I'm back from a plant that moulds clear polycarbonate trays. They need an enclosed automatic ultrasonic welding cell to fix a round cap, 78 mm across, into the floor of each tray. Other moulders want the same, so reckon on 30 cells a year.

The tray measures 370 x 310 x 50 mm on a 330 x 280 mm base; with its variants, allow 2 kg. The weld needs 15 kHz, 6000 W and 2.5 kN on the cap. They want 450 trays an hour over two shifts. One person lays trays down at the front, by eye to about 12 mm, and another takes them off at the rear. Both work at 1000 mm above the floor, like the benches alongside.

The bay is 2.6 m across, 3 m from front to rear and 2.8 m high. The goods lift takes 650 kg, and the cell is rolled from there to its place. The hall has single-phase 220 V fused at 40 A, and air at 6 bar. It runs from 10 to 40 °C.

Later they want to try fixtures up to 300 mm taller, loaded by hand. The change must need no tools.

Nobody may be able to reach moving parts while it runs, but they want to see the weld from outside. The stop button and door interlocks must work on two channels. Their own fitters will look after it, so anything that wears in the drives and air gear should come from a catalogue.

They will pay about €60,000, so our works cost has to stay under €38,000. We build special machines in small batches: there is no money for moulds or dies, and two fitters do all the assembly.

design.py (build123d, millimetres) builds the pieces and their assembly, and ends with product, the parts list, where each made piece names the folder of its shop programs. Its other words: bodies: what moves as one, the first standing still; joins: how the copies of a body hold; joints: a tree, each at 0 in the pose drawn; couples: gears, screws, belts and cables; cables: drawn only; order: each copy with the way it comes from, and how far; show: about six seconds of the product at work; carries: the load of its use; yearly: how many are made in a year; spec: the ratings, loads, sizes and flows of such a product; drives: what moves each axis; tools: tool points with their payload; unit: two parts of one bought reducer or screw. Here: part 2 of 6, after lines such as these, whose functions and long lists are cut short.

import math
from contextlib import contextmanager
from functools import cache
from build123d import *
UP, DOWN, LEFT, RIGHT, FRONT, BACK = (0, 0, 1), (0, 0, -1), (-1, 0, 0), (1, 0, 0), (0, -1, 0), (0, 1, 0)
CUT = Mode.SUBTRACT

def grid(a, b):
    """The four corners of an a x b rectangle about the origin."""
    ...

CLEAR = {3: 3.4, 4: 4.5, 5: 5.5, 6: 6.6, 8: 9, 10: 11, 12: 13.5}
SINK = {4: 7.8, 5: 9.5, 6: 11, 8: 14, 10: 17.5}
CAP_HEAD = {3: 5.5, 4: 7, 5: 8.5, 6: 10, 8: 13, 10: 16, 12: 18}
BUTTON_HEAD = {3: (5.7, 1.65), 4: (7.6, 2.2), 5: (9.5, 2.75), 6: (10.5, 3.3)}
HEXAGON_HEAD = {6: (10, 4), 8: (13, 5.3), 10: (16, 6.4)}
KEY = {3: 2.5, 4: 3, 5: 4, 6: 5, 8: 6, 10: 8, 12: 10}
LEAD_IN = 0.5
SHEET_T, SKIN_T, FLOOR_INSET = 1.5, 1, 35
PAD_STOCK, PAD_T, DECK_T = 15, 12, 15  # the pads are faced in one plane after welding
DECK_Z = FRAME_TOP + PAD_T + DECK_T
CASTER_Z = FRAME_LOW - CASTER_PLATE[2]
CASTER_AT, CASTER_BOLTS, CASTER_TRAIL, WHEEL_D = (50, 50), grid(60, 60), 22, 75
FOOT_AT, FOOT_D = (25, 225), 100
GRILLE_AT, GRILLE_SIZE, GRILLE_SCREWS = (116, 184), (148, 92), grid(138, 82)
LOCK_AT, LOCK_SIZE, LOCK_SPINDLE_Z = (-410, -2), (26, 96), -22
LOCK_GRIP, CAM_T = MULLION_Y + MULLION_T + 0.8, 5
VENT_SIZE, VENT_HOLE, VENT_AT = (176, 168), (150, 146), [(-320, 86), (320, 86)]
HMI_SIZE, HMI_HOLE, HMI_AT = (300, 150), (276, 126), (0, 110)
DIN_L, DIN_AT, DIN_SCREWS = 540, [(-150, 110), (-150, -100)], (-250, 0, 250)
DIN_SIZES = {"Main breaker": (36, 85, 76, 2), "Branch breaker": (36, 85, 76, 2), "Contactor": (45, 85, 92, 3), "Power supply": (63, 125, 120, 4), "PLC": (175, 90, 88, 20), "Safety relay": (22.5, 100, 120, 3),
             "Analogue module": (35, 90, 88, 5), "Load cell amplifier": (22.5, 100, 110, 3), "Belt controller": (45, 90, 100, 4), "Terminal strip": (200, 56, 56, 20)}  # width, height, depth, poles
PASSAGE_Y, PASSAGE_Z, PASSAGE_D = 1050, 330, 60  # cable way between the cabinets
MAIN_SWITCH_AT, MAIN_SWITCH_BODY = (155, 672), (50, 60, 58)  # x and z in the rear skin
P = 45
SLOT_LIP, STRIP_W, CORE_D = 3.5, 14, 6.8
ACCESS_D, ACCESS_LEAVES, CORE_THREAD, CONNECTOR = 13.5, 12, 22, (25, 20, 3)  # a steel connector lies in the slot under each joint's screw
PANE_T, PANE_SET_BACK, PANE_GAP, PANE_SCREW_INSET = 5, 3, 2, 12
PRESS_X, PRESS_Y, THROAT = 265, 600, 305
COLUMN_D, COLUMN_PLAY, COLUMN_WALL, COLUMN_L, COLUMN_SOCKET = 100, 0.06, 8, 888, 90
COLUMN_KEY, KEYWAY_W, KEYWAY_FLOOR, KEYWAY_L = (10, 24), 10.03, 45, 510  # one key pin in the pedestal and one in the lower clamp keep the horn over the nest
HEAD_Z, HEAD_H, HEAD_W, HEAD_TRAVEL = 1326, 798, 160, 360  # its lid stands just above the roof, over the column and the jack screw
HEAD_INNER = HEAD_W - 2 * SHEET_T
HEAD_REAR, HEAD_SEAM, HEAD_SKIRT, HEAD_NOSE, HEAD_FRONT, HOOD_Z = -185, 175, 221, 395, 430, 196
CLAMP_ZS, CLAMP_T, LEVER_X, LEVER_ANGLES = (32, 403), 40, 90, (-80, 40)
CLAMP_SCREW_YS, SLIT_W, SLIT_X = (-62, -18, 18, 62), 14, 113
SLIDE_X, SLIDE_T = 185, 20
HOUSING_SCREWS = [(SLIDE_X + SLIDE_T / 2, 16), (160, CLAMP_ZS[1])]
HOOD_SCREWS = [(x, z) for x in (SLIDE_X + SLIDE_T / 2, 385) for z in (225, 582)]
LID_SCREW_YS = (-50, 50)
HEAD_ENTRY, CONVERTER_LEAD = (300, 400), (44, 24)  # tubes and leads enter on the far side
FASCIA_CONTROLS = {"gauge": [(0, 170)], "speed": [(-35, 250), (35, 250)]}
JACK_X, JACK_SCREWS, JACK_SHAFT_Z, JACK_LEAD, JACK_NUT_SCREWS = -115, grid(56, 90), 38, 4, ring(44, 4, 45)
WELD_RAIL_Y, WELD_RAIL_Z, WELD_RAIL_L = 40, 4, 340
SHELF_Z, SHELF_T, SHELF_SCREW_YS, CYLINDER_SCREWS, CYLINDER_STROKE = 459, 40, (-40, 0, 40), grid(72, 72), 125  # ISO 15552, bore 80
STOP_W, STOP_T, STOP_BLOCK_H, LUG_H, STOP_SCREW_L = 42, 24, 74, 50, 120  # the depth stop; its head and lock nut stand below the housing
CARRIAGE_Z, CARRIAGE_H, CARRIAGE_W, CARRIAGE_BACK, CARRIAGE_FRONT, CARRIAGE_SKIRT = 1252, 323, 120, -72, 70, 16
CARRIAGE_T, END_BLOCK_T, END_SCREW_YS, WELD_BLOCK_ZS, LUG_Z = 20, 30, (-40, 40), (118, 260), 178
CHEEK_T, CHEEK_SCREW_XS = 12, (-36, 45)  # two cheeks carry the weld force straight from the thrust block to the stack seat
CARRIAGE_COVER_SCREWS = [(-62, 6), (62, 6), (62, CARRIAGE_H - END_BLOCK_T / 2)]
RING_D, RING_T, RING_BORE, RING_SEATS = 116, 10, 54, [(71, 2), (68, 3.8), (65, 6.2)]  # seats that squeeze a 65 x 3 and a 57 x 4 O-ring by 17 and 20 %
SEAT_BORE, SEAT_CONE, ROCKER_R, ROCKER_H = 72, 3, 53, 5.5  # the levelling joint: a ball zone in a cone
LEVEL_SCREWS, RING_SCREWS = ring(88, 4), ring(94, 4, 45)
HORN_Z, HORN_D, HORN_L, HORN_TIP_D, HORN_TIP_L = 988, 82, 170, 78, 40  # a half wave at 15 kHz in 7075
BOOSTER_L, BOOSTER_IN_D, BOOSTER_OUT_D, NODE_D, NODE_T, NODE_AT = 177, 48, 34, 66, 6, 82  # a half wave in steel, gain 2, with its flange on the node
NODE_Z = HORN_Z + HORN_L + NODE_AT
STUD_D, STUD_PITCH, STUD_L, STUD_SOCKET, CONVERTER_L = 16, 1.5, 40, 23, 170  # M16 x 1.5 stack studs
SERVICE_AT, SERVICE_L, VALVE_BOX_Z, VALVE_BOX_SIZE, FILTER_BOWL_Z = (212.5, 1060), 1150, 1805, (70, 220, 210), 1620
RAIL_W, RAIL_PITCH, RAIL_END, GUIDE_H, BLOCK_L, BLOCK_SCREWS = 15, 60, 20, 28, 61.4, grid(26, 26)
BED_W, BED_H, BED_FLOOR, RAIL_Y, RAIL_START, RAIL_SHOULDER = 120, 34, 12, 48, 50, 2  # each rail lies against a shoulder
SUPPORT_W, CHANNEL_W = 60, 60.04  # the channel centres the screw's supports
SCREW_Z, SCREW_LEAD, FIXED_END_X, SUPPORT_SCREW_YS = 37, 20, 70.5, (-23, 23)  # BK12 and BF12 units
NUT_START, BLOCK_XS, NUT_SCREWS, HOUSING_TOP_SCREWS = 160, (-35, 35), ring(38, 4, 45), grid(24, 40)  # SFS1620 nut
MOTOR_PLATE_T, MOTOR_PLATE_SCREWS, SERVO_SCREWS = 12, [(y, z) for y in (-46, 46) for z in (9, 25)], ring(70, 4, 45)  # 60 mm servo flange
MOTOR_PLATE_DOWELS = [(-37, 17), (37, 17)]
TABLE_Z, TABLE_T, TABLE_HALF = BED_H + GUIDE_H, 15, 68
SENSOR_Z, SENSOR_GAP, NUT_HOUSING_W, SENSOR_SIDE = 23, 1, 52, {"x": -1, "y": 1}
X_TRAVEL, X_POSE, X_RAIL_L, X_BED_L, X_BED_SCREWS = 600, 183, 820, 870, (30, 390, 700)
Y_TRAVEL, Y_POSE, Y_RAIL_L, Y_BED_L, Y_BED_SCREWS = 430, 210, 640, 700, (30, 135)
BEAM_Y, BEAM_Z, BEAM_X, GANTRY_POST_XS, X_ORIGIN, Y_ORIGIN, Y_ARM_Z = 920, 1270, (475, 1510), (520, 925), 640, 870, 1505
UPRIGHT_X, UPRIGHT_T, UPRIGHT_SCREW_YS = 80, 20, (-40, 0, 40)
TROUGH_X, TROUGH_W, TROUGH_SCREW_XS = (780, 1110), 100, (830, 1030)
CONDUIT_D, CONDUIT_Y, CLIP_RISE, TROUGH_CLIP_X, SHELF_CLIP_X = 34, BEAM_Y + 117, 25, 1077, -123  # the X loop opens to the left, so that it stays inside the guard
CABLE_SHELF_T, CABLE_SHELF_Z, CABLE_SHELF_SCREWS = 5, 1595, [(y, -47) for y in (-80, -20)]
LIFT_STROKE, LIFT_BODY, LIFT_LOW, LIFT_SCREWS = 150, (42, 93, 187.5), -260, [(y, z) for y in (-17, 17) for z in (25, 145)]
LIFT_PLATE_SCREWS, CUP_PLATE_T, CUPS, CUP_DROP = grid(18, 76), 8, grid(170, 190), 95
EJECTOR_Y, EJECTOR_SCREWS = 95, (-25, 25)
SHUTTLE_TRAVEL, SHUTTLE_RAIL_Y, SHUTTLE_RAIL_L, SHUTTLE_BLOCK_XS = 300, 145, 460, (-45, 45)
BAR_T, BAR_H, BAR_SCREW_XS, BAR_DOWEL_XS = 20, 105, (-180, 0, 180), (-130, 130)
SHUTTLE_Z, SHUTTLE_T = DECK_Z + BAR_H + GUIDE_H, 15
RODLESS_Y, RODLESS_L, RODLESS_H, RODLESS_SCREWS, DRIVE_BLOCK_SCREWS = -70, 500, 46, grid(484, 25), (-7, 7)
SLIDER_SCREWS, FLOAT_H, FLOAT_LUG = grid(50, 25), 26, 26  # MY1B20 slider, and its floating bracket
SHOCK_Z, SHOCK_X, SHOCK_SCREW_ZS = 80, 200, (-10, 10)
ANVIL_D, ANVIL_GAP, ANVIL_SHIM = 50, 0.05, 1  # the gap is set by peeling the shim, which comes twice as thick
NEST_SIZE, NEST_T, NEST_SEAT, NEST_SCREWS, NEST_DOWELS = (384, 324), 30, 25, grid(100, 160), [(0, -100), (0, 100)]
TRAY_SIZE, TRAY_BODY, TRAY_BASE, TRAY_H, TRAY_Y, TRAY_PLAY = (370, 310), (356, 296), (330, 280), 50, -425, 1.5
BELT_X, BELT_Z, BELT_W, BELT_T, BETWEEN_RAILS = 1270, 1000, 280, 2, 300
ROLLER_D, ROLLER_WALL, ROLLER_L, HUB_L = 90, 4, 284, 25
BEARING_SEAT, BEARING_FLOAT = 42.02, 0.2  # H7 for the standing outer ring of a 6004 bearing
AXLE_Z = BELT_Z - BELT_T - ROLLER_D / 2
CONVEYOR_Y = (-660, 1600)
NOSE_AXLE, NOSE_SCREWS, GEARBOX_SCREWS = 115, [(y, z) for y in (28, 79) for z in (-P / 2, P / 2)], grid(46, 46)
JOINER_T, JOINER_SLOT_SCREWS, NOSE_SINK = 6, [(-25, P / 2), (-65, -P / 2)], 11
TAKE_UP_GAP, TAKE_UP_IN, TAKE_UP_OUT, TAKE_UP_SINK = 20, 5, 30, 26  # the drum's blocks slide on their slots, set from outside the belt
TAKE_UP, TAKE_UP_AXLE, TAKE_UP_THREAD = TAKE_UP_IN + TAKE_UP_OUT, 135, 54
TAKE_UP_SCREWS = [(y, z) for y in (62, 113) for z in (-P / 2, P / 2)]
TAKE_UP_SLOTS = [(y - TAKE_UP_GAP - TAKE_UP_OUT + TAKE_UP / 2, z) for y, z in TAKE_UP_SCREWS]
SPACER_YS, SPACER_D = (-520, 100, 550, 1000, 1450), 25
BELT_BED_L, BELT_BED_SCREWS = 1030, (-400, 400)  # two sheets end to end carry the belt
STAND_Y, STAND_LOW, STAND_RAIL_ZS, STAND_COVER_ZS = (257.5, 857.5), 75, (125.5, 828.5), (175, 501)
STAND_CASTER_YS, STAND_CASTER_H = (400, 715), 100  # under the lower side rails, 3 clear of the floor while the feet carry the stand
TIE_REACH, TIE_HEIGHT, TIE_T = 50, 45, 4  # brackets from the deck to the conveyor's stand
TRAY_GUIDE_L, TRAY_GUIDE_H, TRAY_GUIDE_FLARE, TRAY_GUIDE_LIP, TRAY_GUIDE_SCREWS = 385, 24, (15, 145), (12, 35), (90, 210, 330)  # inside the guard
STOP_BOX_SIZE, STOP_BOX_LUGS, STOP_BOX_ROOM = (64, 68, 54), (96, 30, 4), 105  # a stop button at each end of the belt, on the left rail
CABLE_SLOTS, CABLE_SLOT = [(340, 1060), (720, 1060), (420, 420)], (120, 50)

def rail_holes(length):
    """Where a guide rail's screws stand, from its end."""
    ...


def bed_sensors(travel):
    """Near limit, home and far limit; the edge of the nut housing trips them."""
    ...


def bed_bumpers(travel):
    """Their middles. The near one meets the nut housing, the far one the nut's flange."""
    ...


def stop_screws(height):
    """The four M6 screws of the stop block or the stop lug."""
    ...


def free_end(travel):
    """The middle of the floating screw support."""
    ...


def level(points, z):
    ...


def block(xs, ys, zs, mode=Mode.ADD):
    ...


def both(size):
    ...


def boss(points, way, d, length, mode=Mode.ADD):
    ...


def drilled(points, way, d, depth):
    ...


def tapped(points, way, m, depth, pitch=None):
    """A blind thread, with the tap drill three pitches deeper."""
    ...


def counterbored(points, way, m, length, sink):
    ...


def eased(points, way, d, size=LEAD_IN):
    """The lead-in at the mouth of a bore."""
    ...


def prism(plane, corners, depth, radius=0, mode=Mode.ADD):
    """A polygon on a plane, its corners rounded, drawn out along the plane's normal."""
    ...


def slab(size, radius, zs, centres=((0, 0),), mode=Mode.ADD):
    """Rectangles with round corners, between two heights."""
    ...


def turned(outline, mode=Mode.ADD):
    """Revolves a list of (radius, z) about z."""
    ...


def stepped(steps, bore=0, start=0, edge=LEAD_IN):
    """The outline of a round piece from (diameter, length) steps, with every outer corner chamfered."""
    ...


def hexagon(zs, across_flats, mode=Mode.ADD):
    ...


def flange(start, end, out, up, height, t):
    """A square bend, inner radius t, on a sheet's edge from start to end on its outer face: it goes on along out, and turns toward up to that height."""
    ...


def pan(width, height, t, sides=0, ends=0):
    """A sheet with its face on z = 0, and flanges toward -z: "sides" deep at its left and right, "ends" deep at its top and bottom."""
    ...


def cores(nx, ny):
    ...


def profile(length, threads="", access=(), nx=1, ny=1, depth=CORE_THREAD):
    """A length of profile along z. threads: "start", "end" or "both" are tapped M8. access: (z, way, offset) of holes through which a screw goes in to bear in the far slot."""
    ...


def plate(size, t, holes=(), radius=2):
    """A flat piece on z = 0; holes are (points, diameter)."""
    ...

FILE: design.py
def make_column():
    with BuildPart() as part:
        Cylinder((COLUMN_D - COLUMN_PLAY) / 2, COLUMN_L, align=(Align.CENTER, Align.CENTER, Align.MIN))
        drilled([(0, 0, COLUMN_L)], UP, COLUMN_D - 2 * COLUMN_WALL, COLUMN_L)
        with BuildSketch(Plane.XZ.offset(-KEYWAY_FLOOR)) as keyway:
            SlotOverall(2 * KEYWAY_L, KEYWAY_W, rotation=90)
        extrude(keyway.sketch, COLUMN_WALL, dir=BACK, mode=CUT)
    return part.part


def clamp_block(rear):
    """A slit collar: the lever draws the near jaw against the column."""
    half, top = HEAD_INNER / 2, CLAMP_T / 2
    prism(Plane.XY.offset(-top), [(rear, -36), (-35, -half), (SLIDE_X, -half), (SLIDE_X, half), (-35, half), (rear, 36)], CLAMP_T, 2)
    prism(Plane.XY.offset(-top), [(0, -SLIT_W / 2), (SLIT_X, -SLIT_W / 2), (SLIT_X, -half - 10), (SLIT_X + SLIT_W, -half - 10), (SLIT_X + SLIT_W, SLIT_W / 2), (0, SLIT_W / 2)], CLAMP_T, SLIT_W / 2 - 0.5, CUT)
    drilled([(0, 0, top)], UP, COLUMN_D, CLAMP_T)
    for s in (-1, 1):
        eased([(0, 0, s * top)], (0, 0, s), COLUMN_D)
    drilled([(LEVER_X, -half, 0)], FRONT, CLEAR[12], half)
    tapped([(LEVER_X, SLIT_W / 2, 0)], FRONT, 12, 28)
    tapped([(SLIDE_X, y, 0) for y in CLAMP_SCREW_YS], RIGHT, 8, 16)


def make_lower_clamp():
    with BuildPart() as part:
        clamp_block(-70)
        drilled([(0, HEAD_INNER / 2, 0)], BACK, COLUMN_KEY[0] - 0.02, HEAD_INNER / 2)
    return part.part


def make_upper_clamp():
    with BuildPart() as part:
        clamp_block(JACK_X - 34)
        drilled([(JACK_X, 0, CLAMP_T / 2)], UP, 32.2, CLAMP_T)
        eased([(JACK_X, 0, -CLAMP_T / 2)], DOWN, 32.2)
        drilled([(JACK_X + x, y, CLAMP_T / 2) for x, y in JACK_NUT_SCREWS], UP, CLEAR[6], CLAMP_T)
        for s in (-1, 1):
            tapped([(HOUSING_SCREWS[1][0], s * HEAD_INNER / 2, 0)], (0, s, 0), 5, 10)
    return part.part


def make_slide_plate():
    with BuildPart() as part:
        block((0, SLIDE_T), both(HEAD_INNER), (0, HEAD_H))
        prism(Plane.YZ, [(y, 655 + z) for y, z in ((-50, -115), (50, -115), (50, 105), (-50, 105))], SLIDE_T, 15, CUT)
        counterbored([(SLIDE_T, y, z) for y in CLAMP_SCREW_YS for z in CLAMP_ZS], RIGHT, 8, SLIDE_T, 9)
        drilled([(SLIDE_T, y, SHELF_Z) for y in SHELF_SCREW_YS], RIGHT, CLEAR[10], SLIDE_T)
        tapped([(SLIDE_T, s * WELD_RAIL_Y, WELD_RAIL_Z + z) for z in rail_holes(WELD_RAIL_L) for s in (-1, 1)], RIGHT, 4, 8)
        tapped([(SLIDE_T, y, z) for y, z in stop_screws(STOP_BLOCK_H)], RIGHT, 6, 14.2)
        for s in (-1, 1):
            tapped([(SLIDE_T / 2, s * HEAD_INNER / 2, z) for x, z in HOUSING_SCREWS + HOOD_SCREWS if x == SLIDE_X + SLIDE_T / 2], (0, s, 0), 5, 11)
        tapped([(SLIDE_T / 2, y, HEAD_H) for y in LID_SCREW_YS], UP, 5, 10)
    return part.part


SHELF_BACK = SLIDE_X + SLIDE_T - THROAT


def make_cylinder_shelf():
    with BuildPart() as part:
        block((SHELF_BACK, 55), both(CARRIAGE_W), both(SHELF_T))
        chamfer(part.edges().filter_by(Axis.Z).group_by(Axis.X)[-1], 8)
        drilled([(0, 0, SHELF_T / 2)], UP, 45.1, SHELF_T)  # ISO 15552 pilot, 45
        eased([(0, 0, SHELF_T / 2)], UP, 45.1)
        drilled(level(CYLINDER_SCREWS, SHELF_T / 2), UP, CLEAR[10], SHELF_T)
        tapped([(SHELF_BACK, y, 0) for y in SHELF_SCREW_YS], LEFT, 10, 23)
    return part.part


def make_stop_block():
    with BuildPart() as part:
        block((0, STOP_T), both(STOP_W), (0, STOP_BLOCK_H))
        drilled([(STOP_T / 2, 0, 0)], DOWN, 10, STOP_BLOCK_H)
        drilled([(STOP_T / 2, 0, STOP_BLOCK_H)], UP, CLEAR[10], STOP_BLOCK_H - CORE_THREAD)
        counterbored([(STOP_T, y, z) for y, z in stop_screws(STOP_BLOCK_H)], RIGHT, 6, STOP_T, 6.5)
    return part.part


def make_stop_lug():
    with BuildPart() as part:
        block((-STOP_T, 0), both(STOP_W), (0, LUG_H))
        tapped([(0, y, z) for y, z in stop_screws(LUG_H)], RIGHT, 6, 14)
    return part.part


def make_carriage_back():
    with BuildPart() as part:
        block((0, CARRIAGE_T), both(CARRIAGE_W), (0, CARRIAGE_H))
        counterbored([(CARRIAGE_T, s * WELD_RAIL_Y + y, centre + z) for s in (-1, 1) for centre in WELD_BLOCK_ZS for y, z in BLOCK_SCREWS], RIGHT, 4, CARRIAGE_T, 4.5)
        counterbored([(CARRIAGE_T, y, LUG_Z + z) for y, z in stop_screws(LUG_H)], RIGHT, 6, CARRIAGE_T, 6.5)
        drilled([(CARRIAGE_T, y, z) for y in END_SCREW_YS for z in (END_BLOCK_T / 2, CARRIAGE_H - END_BLOCK_T / 2)], RIGHT, CLEAR[10], CARRIAGE_T)
        for s in (-1, 1):
            tapped([(CARRIAGE_COVER_SCREWS[0][0] - CARRIAGE_BACK, s * CARRIAGE_W / 2, CARRIAGE_COVER_SCREWS[0][1])], (0, s, 0), 4, 8)
    return part.part


CHEEK_H, CHEEK_Y = CARRIAGE_H - 2 * END_BLOCK_T, (CARRIAGE_W - CHEEK_T) / 2
CHEEK_SCREWS = [(x, s * CHEEK_Y) for x in CHEEK_SCREW_XS for s in (-1, 1)]


def end_block(cover_screw_z):
    back = CARRIAGE_BACK + CARRIAGE_T
    block((back, CARRIAGE_FRONT), both(CARRIAGE_W), (0, END_BLOCK_T))
    tapped([(back, y, END_BLOCK_T / 2) for y in END_SCREW_YS], LEFT, 10, 18)
    drilled(level(CHEEK_SCREWS, END_BLOCK_T), UP, CLEAR[6], END_BLOCK_T)
    for s in (-1, 1):
        tapped([(CARRIAGE_COVER_SCREWS[1][0], s * CARRIAGE_W / 2, cover_screw_z)], (0, s, 0), 4, 8)


def make_carriage_cheek():
    back = CARRIAGE_BACK + CARRIAGE_T
    with BuildPart() as part:
        block((back, CARRIAGE_FRONT), both(CHEEK_T), (0, CHEEK_H))
        prism(Plane.XZ.offset(-CHEEK_T / 2), [(back + 35, 40), (CARRIAGE_FRONT - 35, 40), (CARRIAGE_FRONT - 35, CHEEK_H - 40), (back + 35, CHEEK_H - 40)], CHEEK_T, 15, CUT)
        for z, way in ((0, DOWN), (CHEEK_H, UP)):
            tapped([(x, 0, z) for x in CHEEK_SCREW_XS], way, 6, 17)
    return part.part


def make_stack_seat():
    with BuildPart() as part:
        end_block(CARRIAGE_COVER_SCREWS[1][1])
        drilled([(0, 0, END_BLOCK_T)], UP, SEAT_BORE, END_BLOCK_T)
        eased([(0, 0, 0)], DOWN, SEAT_BORE, SEAT_CONE)
        tapped(level(LEVEL_SCREWS, 0), DOWN, 8, 16)
    return part.part


def make_thrust_block():
    with BuildPart() as part:
        end_block(END_BLOCK_T / 2)
        drilled([(0, 0, END_BLOCK_T)], UP, 16, END_BLOCK_T)
        drilled([(*CONVERTER_LEAD, END_BLOCK_T)], UP, 20, END_BLOCK_T)  # way for the converter's lead and cooling air
    return part.part


def node_seat(z, way):
    """Half of the room in which the booster's flange lies on three O-rings, clear of the metal."""
    drilled([(0, 0, z)], way, RING_BORE, RING_T + ROCKER_H)
    for d, depth in RING_SEATS:
        drilled([(0, 0, z)], way, d, depth)


def make_levelling_flange():
    with BuildPart() as part:
        turned(stepped([(RING_D, RING_T)]))
        node_seat(RING_T, UP)
        drilled(level(LEVEL_SCREWS, 0), DOWN, SINK[8], RING_T)
        counterbored(level(RING_SCREWS, 0), DOWN, 6, RING_T, 6.5)
    return part.part


def make_clamp_ring():
    """Its ball zone turns in the seat's cone as the four levelling screws are set against each other, and bears all round at any tilt."""
    centre = CARRIAGE_Z - NODE_Z + SEAT_BORE / 2 + SEAT_CONE - ROCKER_R * math.sqrt(2)
    with BuildPart() as part:
        with Locations((0, 0, centre)):
            Sphere(ROCKER_R)
        boss([(0, 0, RING_T)], UP, SEAT_BORE + 2 * SEAT_CONE, ROCKER_H, Mode.INTERSECT)
        turned(stepped([(RING_D, RING_T)]))
        node_seat(0, DOWN)
        drilled(level(LEVEL_SCREWS, RING_T), UP, CLEAR[8], RING_T)
        drilled(level(RING_SCREWS, RING_T), UP, 6, RING_T)
    return part.part


def make_booster():
    side = NODE_AT - NODE_T / 2
    with BuildPart() as part:
        turned(stepped([(BOOSTER_OUT_D, side), (NODE_D, NODE_T), (BOOSTER_IN_D, BOOSTER_L - side - NODE_T)]))
        for d, z, radius in ((BOOSTER_OUT_D, side, 8), (BOOSTER_IN_D, side + NODE_T, 3)):
            fillet([e for e in part.edges().filter_by(GeomType.CIRCLE) if abs(e.radius - d / 2) < 0.01 and abs(e.arc_center.Z - z) < 0.01], radius)
        for s in (-1, 1):
            block(both(BOOSTER_OUT_D), (s * 15, s * BOOSTER_OUT_D), (28, 48), CUT)  # flats for a 30 mm spanner
        tapped([(0, 0, 0)], DOWN, STUD_D, STUD_SOCKET, STUD_PITCH)
        tapped([(0, 0, BOOSTER_L)], UP, STUD_D, STUD_SOCKET, STUD_PITCH)
    return part.part


def make_horn():
    with BuildPart() as part:
        turned(stepped([(HORN_TIP_D, HORN_TIP_L), (HORN_D, HORN_L - HORN_TIP_L)]))
        drilled([(0, 0, 0)], DOWN, HORN_TIP_D - 14, 3)  # it bears on the cap's rim only
        tapped([(0, 0, HORN_L)], UP, STUD_D, STUD_SOCKET, STUD_PITCH)
        drilled([(0, HORN_D / 2, HORN_L - 20)], BACK, 8.2, 8)  # for a pin spanner
    return part.part


def wrapper(xs, width, zs):
    """A U of sheet that stands upright: its web's outer face at xs[0], its two legs out to xs[1]."""
    way = math.copysign(1, xs[1] - xs[0])
    half = width / 2 - 2 * SHEET_T
    block((xs[0], xs[0] + way * SHEET_T), (-half, half), zs)
    for s in (-1, 1):
        flange((xs[0], s * half, zs[0]), (xs[0], s * half, zs[1]), (0, s, 0), (way, 0, 0), abs(xs[1] - xs[0]), SHEET_T)


def side_holes(points, width, d, sides=(-1, 1)):
    for s in sides:
        drilled([(x, s * width / 2, z) for x, z in points], (0, s, 0), d, SHEET_T)


def housing_half(side):
    """An L of sheet: one side of the head, and half of its back up to the welded seam."""
    y, bend = side * HEAD_W / 2, HEAD_REAR + 2 * SHEET_T
    block((bend, HEAD_SKIRT), (y, y - side * SHEET_T), (0, HEAD_H))
    flange((bend, y, 0), (bend, y, HEAD_H), LEFT, (0, -side, 0), HEAD_W / 2, SHEET_T)
    side_holes(HOUSING_SCREWS + HOOD_SCREWS[:2], HEAD_W, CLEAR[5], [side])


def make_near_housing():
    with BuildPart() as part:
        housing_half(-1)
        side_holes([(LEVER_X, z) for z in CLAMP_ZS], HEAD_W, 24, [-1])
    return part.part


def make_far_housing():
    with BuildPart() as part:
        housing_half(1)
        block([JACK_X + v for v in both(20)], (0, HEAD_W), (0, JACK_SHAFT_Z + 6), CUT)
    return part.part


def head_side_cover(holes=()):
    centre = ((HEAD_SEAM + HEAD_NOSE) / 2, (HOOD_Z + HEAD_H) / 2)
    return plate((HEAD_NOSE - HEAD_SEAM, HEAD_H - HOOD_Z), SHEET_T, [([(x - centre[0], z - centre[1]) for x, z in points], d) for points, d in [(HOOD_SCREWS, CLEAR[5]), *holes]])


def make_near_cover():
    return head_side_cover()


def make_far_cover():
    return head_side_cover([([HEAD_ENTRY], PASSAGE_D)])


def make_fascia():
    with BuildPart() as part:
        wrapper((0, HOOD_SCREWS[2][0] - 12 - HEAD_FRONT), HEAD_W, (0, HEAD_H - HOOD_Z))
        side_holes([(x - HEAD_FRONT, z - HOOD_Z) for x, z in HOOD_SCREWS[2:]], HEAD_W, 6.4)  # M5 clinch nut
        drilled([(0, y, z) for places in FASCIA_CONTROLS.values() for y, z in places], RIGHT, 16.5, SHEET_T)
    return part.part


def make_head_lid():
    return plate((HEAD_FRONT - HEAD_REAR, HEAD_W), SHEET_T, [([(SLIDE_X + SLIDE_T / 2 - (HEAD_FRONT + HEAD_REAR) / 2, y) for y in LID_SCREW_YS], CLEAR[5])], 3)


def make_carriage_cover():
    """An L of sheet over the near side and the front."""
    y = -CARRIAGE_W / 2 - SHEET_T
    with BuildPart() as part:
        block((CARRIAGE_BACK, CARRIAGE_FRONT), (y, y + SHEET_T), (-CARRIAGE_SKIRT, CARRIAGE_H))
        flange((CARRIAGE_FRONT, y, -CARRIAGE_SKIRT), (CARRIAGE_FRONT, y, CARRIAGE_H), RIGHT, BACK, CARRIAGE_W + SHEET_T - 0.3, SHEET_T)
        side_holes(CARRIAGE_COVER_SCREWS, -2 * y, CLEAR[4], [-1])
    return part.part


def make_carriage_side():
    with BuildPart() as part:
        block((CARRIAGE_BACK, CARRIAGE_FRONT + 2 * SHEET_T), (CARRIAGE_W / 2, CARRIAGE_W / 2 + SHEET_T), (-CARRIAGE_SKIRT, CARRIAGE_H))
        side_holes(CARRIAGE_COVER_SCREWS, CARRIAGE_W + 2 * SHEET_T, CLEAR[4], [1])
    return part.part


def make_service_post():
    return profile(SERVICE_L, "start", ny=2)


# Shuttle


def rail_bar():
    block(both(SHUTTLE_RAIL_L), both(BAR_T), (0, BAR_H))
    tapped([(x - SHUTTLE_RAIL_L / 2, 0, BAR_H) for x in rail_holes(SHUTTLE_RAIL_L)], UP, 4, 8)
    tapped([(x, 0, 0) for x in BAR_SCREW_XS], DOWN, 8, 18)
    drilled([(x, 0, 0) for x in BAR_DOWEL_XS], DOWN, 8.03, 22)
    for x in (-90, 90):
        prism(Plane.XZ.offset(-BAR_T / 2), [(x + u, 52 + v) for u, v in ((-70, -30), (70, -30), (70, 30), (-70, 30))], BAR_T, 15, CUT)


def make_rear_rail_bar():
    with BuildPart() as part:
        rail_bar()
    return part.part


def make_front_rail_bar():
    with BuildPart() as part:
        rail_bar()
        drilled([(s * SHOCK_X, -BAR_T / 2, SHOCK_Z + z) for s in (-1, 1) for z in SHOCK_SCREW_ZS], FRONT, CLEAR[6], BAR_T)
    return part.part


SHOCK_REACH = SHUTTLE_RAIL_Y + RODLESS_Y - BAR_T / 2


def make_shock_bracket():
    with BuildPart() as part:
        block(both(20), (0, SHOCK_REACH + 14), both(36))
        drilled([(10, SHOCK_REACH, 0)], RIGHT, 12, 20)
        tapped([(0, 0, z) for z in SHOCK_SCREW_ZS], FRONT, 6, 12)
    return part.part


def make_drive_block():
    high = SHUTTLE_Z - DECK_Z - RODLESS_H - FLOAT_H
    with BuildPart() as part:
        block(both(40), both(24), (0, high))
        prism(Plane.XZ.offset(-12), [(-14, 15), (14, 15), (14, high - 15), (-14, high - 15)], 24, 7, CUT)
        drilled([(x, 0, high) for x in DRIVE_BLOCK_SCREWS], UP, CLEAR[5], high)
    return part.part


def make_shuttle_plate():
    with BuildPart() as part:
        slab((140, 2 * SHUTTLE_RAIL_Y + 46), 5, (0, SHUTTLE_T))
        counterbored([(centre + x, s * SHUTTLE_RAIL_Y + y, SHUTTLE_T) for s in (-1, 1) for centre in SHUTTLE_BLOCK_XS for x, y in BLOCK_SCREWS], UP, 4, SHUTTLE_T, 7.5)
        counterbored([(x, RODLESS_Y, SHUTTLE_T) for x in DRIVE_BLOCK_SCREWS], UP, 5, SHUTTLE_T, 9.5)
        drilled(level(NEST_SCREWS, SHUTTLE_T), UP, 10, SHUTTLE_T)
        drilled(level(NEST_DOWELS, SHUTTLE_T), UP, 7.98, SHUTTLE_T)  # ISO 2338 dowel, pressed
    return part.part


def make_nest():
    with BuildPart() as part:
        slab(NEST_SIZE, 20, (0, NEST_T))
        slab([v + 1 for v in TRAY_BASE], 12, (NEST_SEAT, NEST_T), mode=CUT)
        chamfer(part.faces().sort_by(Axis.Z)[-1].inner_wires()[0].edges(), 3)
        slab((90, 120), 15, (0, NEST_SEAT), grid(230, 140), CUT)
        counterbored(level(NEST_SCREWS, NEST_SEAT), UP, 10, NEST_SEAT, 13)
        drilled(level(NEST_DOWELS, NEST_SEAT), UP, 8.03, NEST_SEAT)
    return part.part


def make_anvil():
    with BuildPart() as part:
        turned(stepped([(ANVIL_D, SHUTTLE_Z - DECK_Z - ANVIL_SHIM - ANVIL_GAP)], edge=1))
        tapped([(0, 0, 0)], DOWN, 10, 18)
    return part.part


# Handler


def make_gantry_post():
    return profile(BEAM_Z - DECK_Z, "both", nx=2, ny=2)


def make_gantry_beam():
    return profile(BEAM_X[1] - BEAM_X[0], access=[(post + x - BEAM_X[0], BACK, y) for post in GANTRY_POST_XS for x, y in cores(2, 2)], nx=2, ny=2)


def axis_bed(length, travel, rail_length, screws, side):
    with BuildPart() as part:
        block((0, length), both(BED_W), (0, BED_H + RAIL_SHOULDER))
        block((0, length), both(2 * RAIL_Y + RAIL_W), (BED_H, BED_H + RAIL_SHOULDER), CUT)
        block((0, length), both(CHANNEL_W), (BED_FLOOR, BED_H), CUT)
        tapped([(RAIL_START + x, s * RAIL_Y, BED_H) for x in rail_holes(rail_length) for s in (-1, 1)], UP, 4, 8)
        drilled([(x, y, BED_FLOOR) for x in (FIXED_END_X, free_end(travel), *bed_bumpers(travel)) for y in SUPPORT_SCREW_YS], UP, 6, BED_FLOOR)
        counterbored([(x, y, BED_FLOOR) for x in screws for y in both(P)], UP, 6, BED_FLOOR, 6.5)
        tapped([(0, y, z) for y, z in MOTOR_PLATE_SCREWS], LEFT, 6, 15)
        drilled([(0, y, z) for y, z in MOTOR_PLATE_DOWELS], LEFT, 5.98, 10)  # ISO 2338 dowels, pressed
        drilled([(x, side * BED_W / 2, SENSOR_Z) for x in bed_sensors(travel)], (0, side, 0), 8, (BED_W - CHANNEL_W) / 2)  # M8 x 1 proximity switches
    return part.part


def make_x_bed():
    return axis_bed(X_BED_L, X_TRAVEL, X_RAIL_L, X_BED_SCREWS, SENSOR_SIDE["x"])


def make_y_bed():
    return axis_bed(Y_BED_L, Y_TRAVEL, Y_RAIL_L, Y_BED_SCREWS, SENSOR_SIDE["y"])


def make_motor_plate():
    with BuildPart() as part:
        prism(Plane.YZ.offset(-MOTOR_PLATE_T), [(-BED_W / 2, 0), (BED_W / 2, 0), (BED_W / 2, BED_H), (34, 72), (-34, 72), (-BED_W / 2, BED_H)], MOTOR_PLATE_T)
        drilled([(-MOTOR_PLATE_T, 0, SCREW_Z)], LEFT, 50.03, MOTOR_PLATE_T)  # the servo's 50 mm pilot
        eased([(-MOTOR_PLATE_T, 0, SCREW_Z)], LEFT, 50.03)
        drilled([(-MOTOR_PLATE_T, y, SCREW_Z + z) for y, z in SERVO_SCREWS], LEFT, 5, MOTOR_PLATE_T)
        drilled([(-MOTOR_PLATE_T, y, z) for y, z in MOTOR_PLATE_SCREWS], LEFT, CLEAR[6], MOTOR_PLATE_T)
        drilled([(-MOTOR_PLATE_T, y, z) for y, z in MOTOR_PLATE_DOWELS], LEFT, 6.03, MOTOR_PLATE_T)
    return part.part


def make_nut_housing():
    with BuildPart() as part:
        block(both(40), both(NUT_HOUSING_W), (-20, TABLE_Z - SCREW_Z))
        drilled([(20, 0, 0)], RIGHT, 28.03, 40)  # SFS1620 nut, 28
        eased([(20, 0, 0)], RIGHT, 28.03)
        tapped([(20, y, z) for y, z in NUT_SCREWS], RIGHT, 5, 12)
        tapped(level(HOUSING_TOP_SCREWS, TABLE_Z - SCREW_Z), UP, 5, 10)
    return part.part


def table_holes():
    """The screws into the four guide blocks and the nut housing."""
    counterbored([(centre + x, s * RAIL_Y + y, TABLE_T) for s in (-1, 1) for centre in BLOCK_XS for x, y in BLOCK_SCREWS], UP, 4, TABLE_T, 7.5)
    counterbored(level(HOUSING_TOP_SCREWS, TABLE_T), UP, 5, TABLE_T, 7.5)


def make_x_table():
    with BuildPart() as part:
        prism(Plane.XY, [(-TABLE_HALF, -TABLE_HALF), (UPRIGHT_X + UPRIGHT_T, -TABLE_HALF), (UPRIGHT_X + UPRIGHT_T, TABLE_HALF), (-TABLE_HALF, TABLE_HALF)], TABLE_T, 3)
        table_holes()
        counterbored([(UPRIGHT_X + UPRIGHT_T / 2, y, 0) for y in UPRIGHT_SCREW_YS], DOWN, 8, TABLE_T, 8.5)
    return part.part


ARM_RISE = Y_ARM_Z - (BEAM_Z + 2 * P + TABLE_Z + TABLE_T)


def make_arm_upright():
    front = Y_ORIGIN - BEAM_Y - Y_BED_SCREWS[-1] - 20
    with BuildPart() as part:
        prism(Plane.YZ, [(TABLE_HALF, 0), (TABLE_HALF, 50), (0, ARM_RISE + BED_W / 2), (front, ARM_RISE + BED_W / 2), (front, 25), (front + 25, 0)], UPRIGHT_T)
        drilled([(UPRIGHT_T, Y_ORIGIN - BEAM_Y - x, ARM_RISE + z) for x in Y_BED_SCREWS for z in both(P)], RIGHT, 6, UPRIGHT_T)
        drilled([(UPRIGHT_T, y, CABLE_SHELF_Z - Y_ARM_Z + ARM_RISE + z) for y, z in CABLE_SHELF_SCREWS], RIGHT, 5, UPRIGHT_T)
        tapped([(UPRIGHT_T / 2, y, 0) for y in UPRIGHT_SCREW_YS], DOWN, 8, 16)
    return part.part


def make_cable_shelf():
    """Its origin is over the back of the arm's upright. The Y arm's leads are tied along it, and it holds the conduit's moving end."""
    t, middle, tip = CABLE_SHELF_T, CONDUIT_Y - BEAM_Y, SHELF_CLIP_X - 15
    with BuildPart() as part:
        prism(Plane.XY.offset(-t), [(-t, -110), (-t, middle + 23), (tip, middle + 23), (tip, middle - 23), (-47, middle - 23), (-47, -110)], t, 5)
        flange((-t, -95, 0), (-t, -5, 0), RIGHT, DOWN, 60, t)
        drilled([(t, y, z) for y, z in CABLE_SHELF_SCREWS], RIGHT, CLEAR[5], t)
        drilled([(SHELF_CLIP_X, middle, 0)], UP, CLEAR[5], t)
        drilled([(x, y, 0) for x in (-38, -14) for y in (25, 65)], UP, CLEAR[5], t)  # for cable ties
    return part.part


def make_y_table():
    """Its y axis points up: the lift hangs on its lower end, the ejector on its upper end."""
    half = LIFT_BODY[1] / 2
    side = [(half, LIFT_LOW), (half, -TABLE_HALF - 40), (TABLE_HALF, -TABLE_HALF), (TABLE_HALF, TABLE_HALF), (half, EJECTOR_Y + 20)]
    with BuildPart() as part:
        prism(Plane.XY, side + [(-x, y) for x, y in side[::-1]], TABLE_T, 11)
        table_holes()
        drilled([(x, LIFT_LOW + y, TABLE_T) for x, y in LIFT_SCREWS], UP, 6, TABLE_T)
        drilled([(x, EJECTOR_Y, TABLE_T) for x in EJECTOR_SCREWS], UP, 4, TABLE_T)
    return part.part


def make_cup_plate():
    x, y = CUPS[-1]
    with BuildPart() as part:
        with BuildSketch() as outline:
            Rectangle(44, 2 * y)
            with Locations((0, -y), (0, y)):
                SlotCenterToCenter(2 * x, 30)
            fillet([v for v in outline.vertices() if abs(v.X) < 30], 12)
        extrude(amount=CUP_PLATE_T)
        drilled(level(CUPS, CUP_PLATE_T), UP, 12, CUP_PLATE_T)
        drilled(level(LIFT_PLATE_SCREWS, CUP_PLATE_T), UP, CLEAR[6], CUP_PLATE_T)
    return part.part


def make_cable_trough():
    length = TROUGH_X[1] - TROUGH_X[0]
    with BuildPart() as part:
        pan(length, TROUGH_W, SHEET_T, ends=35)
        drilled([(x - sum(TROUGH_X) / 2, TROUGH_W / 2, -20) for x in TROUGH_SCREW_XS], BACK, CLEAR[6], SHEET_T)
        drilled([(x - sum(TROUGH_X) / 2, -TROUGH_W / 2, -20) for x in TROUGH_SCREW_XS], FRONT, 12, SHEET_T)  # for the driver
        drilled([(TROUGH_CLIP_X - sum(TROUGH_X) / 2, BEAM_Y + P + TROUGH_W / 2 - CONDUIT_Y, 0)], UP, CLEAR[5], SHEET_T)
    return part.part


# Conveyor. The nose blocks and joiners have their origin on the rail's inner face, at its end.

RAIL_XS = (BELT_X - (BETWEEN_RAILS + P) / 2, BELT_X + (BETWEEN_RAILS + P) / 2)
STAND_TOP = AXLE_Z - P
BELT_BED_YS = [sum(CONVEYOR_Y) / 2 + y for y in both(BELT_BED_L + 1)]
BED_SCREW_YS = [middle + y for middle in BELT_BED_YS for y in BELT_BED_SCREWS]


def conveyor_rail(outside):
    return profile(CONVEYOR_Y[1] - CONVEYOR_Y[0], "end", [(y - CONVEYOR_Y[0], outside, -P / 2) for y in SPACER_YS] + [(y - CONVEYOR_Y[0], BACK) for y in STAND_Y], ny=2, depth=TAKE_UP_THREAD)

def make_left_conveyor_rail():
    return conveyor_rail(RIGHT)


def make_right_conveyor_rail():
    return conveyor_rail(LEFT)


def make_rail_spacer():
    with BuildPart() as part:
        turned(stepped([(SPACER_D, BETWEEN_RAILS)]))
        tapped([(0, 0, 0)], DOWN, 8, CORE_THREAD)
        tapped([(0, 0, BETWEEN_RAILS)], UP, 8, CORE_THREAD)
    return part.part


def nose_block(axle):
    with BuildSketch(Plane.YZ) as outline:
        Rectangle(axle + P, 2 * P, align=(Align.MIN, Align.CENTER))
        fillet(outline.vertices().group_by(Axis.X)[-1], 36)
    extrude(outline.sketch, P)
    drilled([(0, axle, 0)], LEFT, BEARING_SEAT, 12 + BEARING_FLOAT)  # 6004 bearing
    drilled([(0, axle, 0)], LEFT, 36, 15)
    eased([(0, axle, 0)], LEFT, BEARING_SEAT)


def make_nose_block():
    with BuildPart() as part:
        nose_block(NOSE_AXLE)
        counterbored([(P, y, z) for y, z in NOSE_SCREWS], RIGHT, 6, P, NOSE_SINK)
    return part.part


def take_up_block():
    nose_block(TAKE_UP_AXLE)
    for width, depth in ((CLEAR[6], P), (SINK[6], TAKE_UP_SINK)):
        with BuildSketch(Plane.YZ.offset(P)) as slots:
            with Locations(*TAKE_UP_SLOTS):
                SlotCenterToCenter(TAKE_UP, width)
        extrude(slots.sketch, -depth, mode=CUT)


def make_take_up_block():
    with BuildPart() as part:
        take_up_block()
    return part.part


def make_gearbox_block():
    with BuildPart() as part:
        take_up_block()
        drilled([(P, TAKE_UP_AXLE, 0)], RIGHT, 22, P)
        tapped([(P, TAKE_UP_AXLE + y, z) for y, z in GEARBOX_SCREWS], RIGHT, 6, 12)
    return part.part


def joiner(block_screws):
    """It ties a roller's block to the rail's slots."""
    with BuildPart() as part:
        block((-JOINER_T, 0), (JOINER_SLOT_SCREWS[-1][0] - 12, block_screws[-1][0] + 10), both(70))
        fillet(part.edges().filter_by(Axis.X), 4)
        drilled([(0, y, z) for y, z in block_screws], RIGHT, 6, JOINER_T)
        drilled([(0, y, z) for y, z in JOINER_SLOT_SCREWS], RIGHT, CLEAR[6], JOINER_T)
    return part.part


def make_joiner():
    return joiner(NOSE_SCREWS)


def make_take_up_joiner():
    return joiner(TAKE_UP_SCREWS)


def make_belt_bed():
    with BuildPart() as part:
        pan(BETWEEN_RAILS, BELT_BED_L, SHEET_T, sides=32)
        for s in (-1, 1):
            drilled([(s * BETWEEN_RAILS / 2, y, -P / 2) for y in BELT_BED_SCREWS], (s, 0, 0), CLEAR[6], SHEET_T)
    return part.part


def make_roller_tube():
    """Crowned by a slight taper at each end, and bored for the hubs."""
    r, inner, half = ROLLER_D / 2, ROLLER_D / 2 - ROLLER_WALL, ROLLER_L / 2
    side = [(inner, half - HUB_L), (inner + 0.5, half - HUB_L), (inner + 0.5, half - LEAD_IN), (inner + 1, half), (r - 0.5, half), (r, half - 50)]
    with BuildPart() as part:
        turned(side + [(x, -z) for x, z in side[::-1]])
    return part.part


def make_roller_hub():
    with BuildPart() as part:
        turned(stepped([(ROLLER_D - 2 * ROLLER_WALL + 1.08, HUB_L)], bore=25))
        eased([(0, 0, 0)], DOWN, 25)
    return part.part


ROLLER_SHAFT = [(20.01, 12), (23, 8), (25.05, ROLLER_L), (23, 8), (20.01, 12)]
STUB_L, KEY_AT, KEY_L = 100, 240, 30


def make_idler_shaft():
    with BuildPart() as part:
        turned(stepped(ROLLER_SHAFT, start=-BETWEEN_RAILS / 2 - 12, edge=0.4))
    return part.part


def make_drum_shaft():
    with BuildPart() as part:
        turned(stepped(ROLLER_SHAFT + [(14.98, STUB_L)], start=-BETWEEN_RAILS / 2 - 12, edge=0.4))
        with BuildSketch(Plane.YZ.offset(4.5)):  # DIN 6885 keyway, 5 x 3
            with Locations((0, KEY_AT)):
                SlotOverall(KEY_L, 5, rotation=90)
        extrude(amount=5, mode=CUT)
    return part.part


def make_part_stop():
    with BuildPart() as part:
        block(both(BETWEEN_RAILS + 2 * P), both(20), (0, 52))
        prism(Plane.XZ.offset(-10), [(-BETWEEN_RAILS / 2, -20), (BETWEEN_RAILS / 2, -20), (BETWEEN_RAILS / 2, 12), (-BETWEEN_RAILS / 2, 12)], 20, 9, CUT)
        drilled([(x - BELT_X, 0, 52) for x in RAIL_XS], UP, CLEAR[6], 52)
        drilled([(0, 10, 28)], BACK, 12, 20)
    return part.part


def tray_guide(side):
    """Its flared wall steers the tray's rim to within what the nest's lead-in takes. Its origin is on the top outer edge of its rail."""
    inner, (flare, flare_l), (lip, drop) = TRAY_SIZE[0] / 2 + TRAY_PLAY - BETWEEN_RAILS / 2 - P, TRAY_GUIDE_FLARE, TRAY_GUIDE_LIP
    with BuildPart() as part:
        prism(Plane.XY.offset(-drop), [(inner + flare, 0), (lip, 0), (lip, TRAY_GUIDE_L), (inner, TRAY_GUIDE_L), (inner, flare_l)], drop + TRAY_GUIDE_H)
        block((inner, 0), (0, TRAY_GUIDE_L), (-drop, 0), CUT)
        block((0, lip), (0, TRAY_GUIDE_SCREWS[0] - 15), (-drop, 0), CUT)
        drilled([(lip, y, -P / 2) for y in TRAY_GUIDE_SCREWS], RIGHT, CLEAR[5], lip)
        if side < 0:
            mirror(about=Plane.YZ, mode=Mode.REPLACE)
    return part.part


def make_left_tray_guide():
    return tray_guide(-1)


def make_right_tray_guide():
    return tray_guide(1)


def make_stand_post():
    return profile(STAND_TOP - STAND_LOW, "both", [(z - STAND_LOW, way) for z in STAND_RAIL_ZS for way in (LEFT, FRONT)])


def make_stand_cross_rail():
    return profile(BETWEEN_RAILS, "both")


def make_stand_side_rail():
    return profile(STAND_Y[1] - STAND_Y[0] - P, "both")


STAND_COVER_Z = (STAND_RAIL_ZS[0] + P / 2, STAND_RAIL_ZS[1] + P / 2)


def make_stand_cover():
    width, depth = STAND_Y[1] - STAND_Y[0] + P + 2 * SKIN_T, BETWEEN_RAILS + 2 * P + SKIN_T
    middle = sum(STAND_COVER_Z) / 2
    with BuildPart() as part:
        pan(width, STAND_COVER_Z[1] - STAND_COVER_Z[0], SKIN_T, sides=depth)
        for s in (-1, 1):
            drilled([(s * width / 2, z - middle, x - RAIL_XS[1] - P / 2 - SKIN_T) for x in RAIL_XS for z in STAND_COVER_ZS], (s, 0, 0), CLEAR[5], SKIN_T)
    return part.part


def make_stand_tie():
    with BuildPart() as part:
        block((-TIE_REACH - 15, -2 * TIE_T), both(40), (0, TIE_T))
        flange((-2 * TIE_T, -20, 0), (-2 * TIE_T, 20, 0), RIGHT, UP, TIE_HEIGHT + 15, TIE_T)
        drilled([(-TIE_REACH, 0, TIE_T)], UP, CLEAR[8], TIE_T)
        drilled([(0, 0, TIE_HEIGHT)], RIGHT, CLEAR[6], TIE_T)
    return part.part


# Standard parts, modelled simply


def make_cap_screw(m, length):
    head = CAP_HEAD[m] / 2
    with BuildPart() as part:
        turned([(0, -length), (m / 2 - 0.4, -length), (m / 2, 0.4 - length), (m / 2, 0), (head, 0), (head, 0.9 * m), (head - 0.1 * m, m), (0, m)])
        hexagon((0.45 * m, m), KEY[m], CUT)
    return part.part


def make_button_screw(m, length):
    d, high = BUTTON_HEAD[m]
    with BuildPart() as part:
        turned([(0, -length), (m / 2, -length), (m / 2, 0), (d / 2, 0), (d / 2, 0.15 * high), (0.42 * d, 0.55 * high), (0.24 * d, high), (0, high)])
        hexagon((0.35 * high, high), KEY[m] - 1 if m > 4 else KEY[m] - 0.5, CUT)
    return part.part


def make_tapping_screw(d, length):
    with BuildPart() as part:
        turned([(0, -length), (0.1 * d, -length), (d / 2, 0.8 * d - length), (d / 2, 0), (0.95 * d, 0), (0.95 * d, 0.48 * d), (0.62 * d, 0.83 * d), (0, 0.83 * d)])
    return part.part


def make_set_screw(m, length):
    with BuildPart() as part:
        turned(stepped([(m, length)], start=-length))
        hexagon((-m / 2, 0), m / 2, CUT)
    return part.part


def make_nut(m, across_flats, height):
    with BuildPart() as part:
        hexagon((0, height), across_flats)
        drilled([(0, 0, height)], UP, m, height)
    return part.part


def make_hexagon_screw(m, length):
    across_flats, height = HEXAGON_HEAD[m]
    with BuildPart() as part:
        hexagon((0, height), across_flats)
        boss([(0, 0, 0)], DOWN, m, length)
    return part.part


def make_clinch_nut(m, shank, d, height):
    # The serrated ring that bites the sheet and the undercut that it flows into are left out
    with BuildPart() as part:
        turned([(m / 2, -0.9), (shank / 2, -0.9), (shank / 2, 0), (d / 2, 0), (d / 2, height), (m / 2, height)])
    return part.part


def make_sleeve(bore, d, length):
    with BuildPart() as part:
        boss([(0, 0, 0)], UP, d, length)
        if bore:
            drilled([(0, 0, length)], UP, bore, length)
    return part.part


def make_dowel(d, length):
    with BuildPart() as part:
        turned(stepped([(d, length)], edge=d / 10))
    return part.part


def make_o_ring(bore, cord):
    with BuildPart() as part:
        Torus((bore + cord) / 2, cord / 2)
    return part.part


def make_slot_nut(m):
    """Its origin is on the profile's face, and x runs along the slot."""
    with BuildPart() as part:
        prism(Plane.YZ.offset(-10), [(-4, -1.5), (4, -1.5), (4, -SLOT_LIP), (8, -SLOT_LIP), (8, -9), (5, -11), (-5, -11), (-8, -9), (-8, -SLOT_LIP), (-4, -SLOT_LIP)], 20)
        drilled([(0, 0, 0)], UP, m, 11)
    return part.part


def make_slot_connector():
    """It spreads a screw's load over the roots of both lips. Its origin is on the profile's face, and x runs along the slot."""
    length, width, t = CONNECTOR
    with BuildPart() as part:
        slab((length, width), 2, (-SLOT_LIP - t, -SLOT_LIP))
        block(both(length), both(8), (-SLOT_LIP, -1.5))
        drilled([(0, 0, 0)], UP, CLEAR[8], SLOT_LIP + t)
    return part.part


def make_slot_strip(length):
    """Its origin is on the profile's face, and x runs along the slot; two barbed legs spring in behind the lips."""
    half = [(STRIP_W / 2, 0), (STRIP_W / 2, -1), (4, -1), (4, -SLOT_LIP), (4.45, -SLOT_LIP), (3.8, -6), (3.2, -6), (3.2, -1)]
    with BuildPart() as part:
        prism(Plane.YZ, half + [(-y, z) for y, z in half[::-1]], length)
    return part.part


def make_end_cap():
    with BuildPart() as part:
        slab((P, P), 2, (0, 3))
        rib, root = (CORE_D + 0.04) / 2, CORE_D / 2 - 0.3
        turned([(0, 0), *[p for z in (0, -3, -6) for p in ((root, z), (root, z - 1), (rib, z - 1), (rib, z - 2.2))], (root, -9), (0, -9)])
    return part.part


def slot_block(face):
    """Its foot goes into the slot and locks by a quarter turn; x points to the pane."""
    block((-12, face), both(24), (0, 22))
    boss([(0, 0, 0)], DOWN, 8, SLOT_LIP)
    block(both(15), both(8), (-SLOT_LIP - 3, -SLOT_LIP))


def make_pane_block():
    face = P / 2 - PANE_SET_BACK - PANE_T
    with BuildPart() as part:
        slot_block(face)
        drilled([(face, 0, PANE_SCREW_INSET)], RIGHT, 5, 14)
    return part.part


def make_door_buffer():
    with BuildPart() as part:
        slot_block(P / 2 - PANE_T - 3)
        boss([(P / 2 - PANE_T, 0, PANE_SCREW_INSET)], LEFT, 16, 3)
    return part.part


def make_caster_fork():
    axle = (CASTER_TRAIL, 3 + WHEEL_D / 2 - CASTER_Z)
    with BuildPart() as part:
        slab((80, 80), 8, (-3, 0))
        boss([(0, 0, -3)], DOWN, 62, 20)
        for y in (-21, 18):
            prism(Plane.XZ.offset(-y - 3), [(-24, -16), (24, -16), (axle[0] + 16, -48), (axle[0] + 12, axle[1] - 12), (axle[0] - 12, axle[1] - 12), (-22, -42)], 3, 5)
        boss([(axle[0], -25, axle[1])], BACK, 12, 50)
        prism(Plane.XZ.offset(21), [(axle[0] - 44, axle[1] + 8), (axle[0], axle[1] - 8), (axle[0] + 44, axle[1] + 2), (axle[0] + 44, axle[1] + 8), (axle[0], axle[1] + 6), (axle[0] - 44, axle[1] + 14)], 3)
        drilled(level(CASTER_BOLTS, 0), UP, CLEAR[8], 3)
    return part.part


def make_caster_wheel():
    with BuildPart() as part:
        Cylinder(WHEEL_D / 2, 32)
        fillet(part.edges().filter_by(GeomType.CIRCLE), 6)
        Cylinder(12, 35.6)
        Hole(6.05)
    return part.part


def make_levelling_foot():
    with BuildPart() as part:
        turned([(0, 12), (FOOT_D / 2, 12), (FOOT_D / 2, 17), (40, 26), (16, 36), (8, 36), (8, 150), (0, 150)])
        hexagon((36, 52), 22)
    return part.part


def make_foot_pad():
    return make_sleeve(0, FOOT_D, 12)


def make_stand_foot():
    with BuildPart() as part:
        turned([(0, 0), (19, 0), (19, 5), (9, 15), (4, 15), (4, STAND_LOW + 16), (0, STAND_LOW + 16)])
        hexagon((15, 23), 13)
    return part.part


def make_stand_caster():
    """Its stem goes into a slot nut, and its wheel trails along x."""
    x, z = 25, STAND_CASTER_H - WHEEL_D / 2
    with BuildPart() as part:
        turned([(0, -12), (4, -12), (4, 0), (18, 0), (18, 14), (0, 14)])
        block((-15, 40), both(32), (8, 20))
        for y in (-16, 13):
            block((5, 40), (y, y + 3), (14, z + 10))
        boss([(x, -16, z)], BACK, 10, 32)
        boss([(x, -12, z)], BACK, WHEEL_D, 24)
    return part.part


def snap_in(hole, depth):
    """The part of a panel unit that goes through its cut-out, with a sprung catch on each side."""
    half = hole[0] / 2 - 0.1
    block(both(hole[0] - 8), both(hole[1] - 0.2), (-depth, 0))
    for s in (-1, 1):
        prism(Plane.XZ.offset(-8), [(s * x, z) for x, z in ((half - 5, -16), (half - 0.5, -16), (half + 0.6, -SHEET_T), (half, -SHEET_T), (half, -0.3), (half - 1.2, -0.3), (half - 1.6, -14), (half - 5, -14))], 16)


def make_filter_fan():
    with BuildPart() as part:
        slab(VENT_SIZE, 6, (0, 12))
        for k in range(13):
            y = (k - 6) * 11.5
            prism(Plane.YZ.offset(12 - VENT_SIZE[0] / 2), [(y - 4, 12), (y + 1.5, 12), (y + 6, 2), (y + 0.5, 2)], VENT_SIZE[0] - 24, mode=CUT)
        snap_in(VENT_HOLE, 20)
        slab((120, 120), 8, (-58, -20))
        drilled([(0, 0, -58)], DOWN, 114, 38)
        boss([(0, 0, -20)], DOWN, 50, 36)
    return part.part


def make_display_bezel():
    with BuildPart() as part:
        slab(HMI_SIZE, 22, (0, 9))
        fillet(part.edges().group_by(Axis.Z)[-1], 3)
        slab([v - 30 for v in HMI_SIZE], 12, (4, 9), mode=CUT)
        slab((150, 104), 5, (4, 8), [(20, 0)])
        block((-42, 82), both(88), (6, 8), CUT)
        snap_in(HMI_HOLE, 45)
    return part.part


def make_display_glass():
    with BuildPart() as part:
        block((-42, 82), both(88), (6, 7.5))
    return part.part


def make_display_button():
    return make_sleeve(0, 26, 5)


def make_door_grille():
    with BuildPart() as part:
        slab(GRILLE_SIZE, 4, (0, 4))
        slab((GRILLE_SIZE[0] - 28, 2.6), 1, (0, 4), [(0, 5.5 * k) for k in range(-5, 6)], CUT)
        drilled(level(GRILLE_SCREWS, 4), UP, 3.2, 4)
    return part.part


def make_lock_body():
    with BuildPart() as part:
        slab(LOCK_SIZE, 2, (0, 3))
        slab((17, 56), 1.5, (3, 4), [(0, 15)])
        snap_in([v - 4 for v in LOCK_SIZE], 20)
        drilled([(0, LOCK_SPINDLE_Z, 3)], UP, 11.1, 23)
        drilled([(0, LOCK_SPINDLE_Z, 3)], UP, 16.1, 2)
    return part.part


SPINDLE_END = 0.1 - LOCK_GRIP - CAM_T


def make_lock_spindle():
    with BuildPart() as part:
        turned([(0, 4), (8, 4), (8, 1), (5.5, 1), (5.5, -20.05), (6.8, -20.05), (6.8, -LOCK_GRIP), (0, -LOCK_GRIP)])
        block(both(8), both(8), (SPINDLE_END, -LOCK_GRIP))
        drilled([(0, 0, SPINDLE_END)], DOWN, 5, 10)
    return part.part


def make_main_switch():
    with BuildPart() as part:
        slab(MAIN_SWITCH_BODY[:2], 3, (-MAIN_SWITCH_BODY[2], 0))
        drilled([(0, 0, 0)], UP, 22, 16)
    return part.part


def make_main_switch_handle():
    with BuildPart() as part:
        slab((64, 64), 5, (0, 6))
        boss([(0, 0, 6)], UP, 54, 10)
        slab((12, 54), 4, (16, 32))
        boss([(0, 0, 0)], DOWN, 22, 14)
    return part.part


def make_snap_bush():
    """Four barbed fingers spring out behind the sheet."""
    r = PASSAGE_D / 2
    with BuildPart() as part:
        turned([(r - 3, 2), (r + 3, 2), (r + 3, 0), (r - 0.1, 0), (r - 0.1, -SHEET_T), (r + 0.4, -SHEET_T), (r - 0.6, -3.8), (r - 1.4, -3.8), (r - 1.4, 0), (r - 3, 0)])
        for size in ((2, PASSAGE_D + 2), (PASSAGE_D + 2, 2)):
            block(both(size[0]), both(size[1]), (-4, 0), CUT)
    return part.part


def make_deck_grommet():
    """Its bristles are left out."""
    half = CABLE_SLOT[1] / 2 - 0.1
    with BuildPart() as part:
        slab([v + 10 for v in CABLE_SLOT], 25, (0, 2))
        slab([v - 0.2 for v in CABLE_SLOT], 19.9, (-DECK_T, 0))
        for s in (-1, 1):
            prism(Plane.YZ.offset(-10), [(s * y, -DECK_T + z) for y, z in ((half - 1.4, 0), (half + 0.6, 0), (half - 0.6, -4), (half - 1.4, -4))], 20)
        slab([v - 3 for v in CABLE_SLOT], 18.5, (-DECK_T, 2), mode=CUT)
    return part.part


def make_conduit_clip():
    with BuildPart() as part:
        block(both(20), both(CONDUIT_D + 10), (0, CLIP_RISE + 11))
        drilled([(10, 0, CLIP_RISE)], RIGHT, CONDUIT_D + 0.2, 20)
        drilled([(0, 0, CLIP_RISE)], UP, CLEAR[5], CLIP_RISE)
        boss([(0, 0, 5)], UP, 10.5, CLIP_RISE, CUT)
    return part.part


def make_stop_button_base():
    with BuildPart() as part:
        slab((60, 60), 4, (0, 14))
        boss([(0, 0, 0)], DOWN, 22, 14)
        boss([(0, 0, -14)], DOWN, 19, 30)
    return part.part


def make_stop_button_head():
    with BuildPart() as part:
        turned([(0, 14), (15, 14), (15, 24), (29, 26), (29, 40), (22, 46), (0, 48)])
    return part.part


def make_stop_box():
    """Its back lies on z = 0, and a lug at each end takes a screw."""
    length, width, t = STOP_BOX_LUGS
    with BuildPart() as part:
        slab((length, width), 3, (0, t))
        slab(STOP_BOX_SIZE[:2], 6, (0, STOP_BOX_SIZE[2]))
        drilled([(x, 0, t) for x in both(80)], UP, CLEAR[5], t)
    return part.part


def make_gland(m, bore):
    r = m / 2
    with BuildPart() as part:
        hexagon((0, 6), m + 5)
        turned([(0, -9), (r, -9), (r, 6), (r + 2.5, 6), (r + 2.5, 22), (r - 1.5, 28), (0, 28)])
        drilled([(0, 0, 28)], UP, bore, 37)
    return part.part


def make_din_rail():
    half = [(12.5, 0), (13.5, 0), (13.5, 6.5), (17.5, 6.5), (17.5, 7.5), (12.5, 7.5), (12.5, 1)]  # EN 60715, 35 x 7.5
    with BuildPart() as part:
        prism(Plane.YZ.offset(-DIN_L / 2), half[1:] + [(-y, z) for y, z in half[:0:-1]], DIN_L)
        drilled([(x, 0, 1) for x in DIN_SCREWS], UP, CLEAR[4], 1)
    return part.part


def make_din_device(name):
    """A unit that clips on the rail, with a row of terminal screws above and below its nose."""
    width, height, depth, poles = DIN_SIZES[name]
    with BuildPart() as part:
        clip = [(16.6, 7.5), (16.6, 20), (17.6, 20), (17.6, 6.5), (17.1, 6.5), (17.6, 3), (18.8, 3), (18.8, 20), (20, 20), (20, 3)]
        half = clip + [(height / 2, 3), (height / 2, depth - 18), (height / 2 - 18, depth - 18), (height / 2 - 18, depth)]
        prism(Plane.YZ.offset(-width / 2), half + [(-y, z) for y, z in half[::-1]], width)
        drilled([((k + 0.5) * width / poles - width / 2, s * (height / 2 - 9), depth - 18) for k in range(poles) for s in (-1, 1)], UP, 5.2, 5)
    return part.part
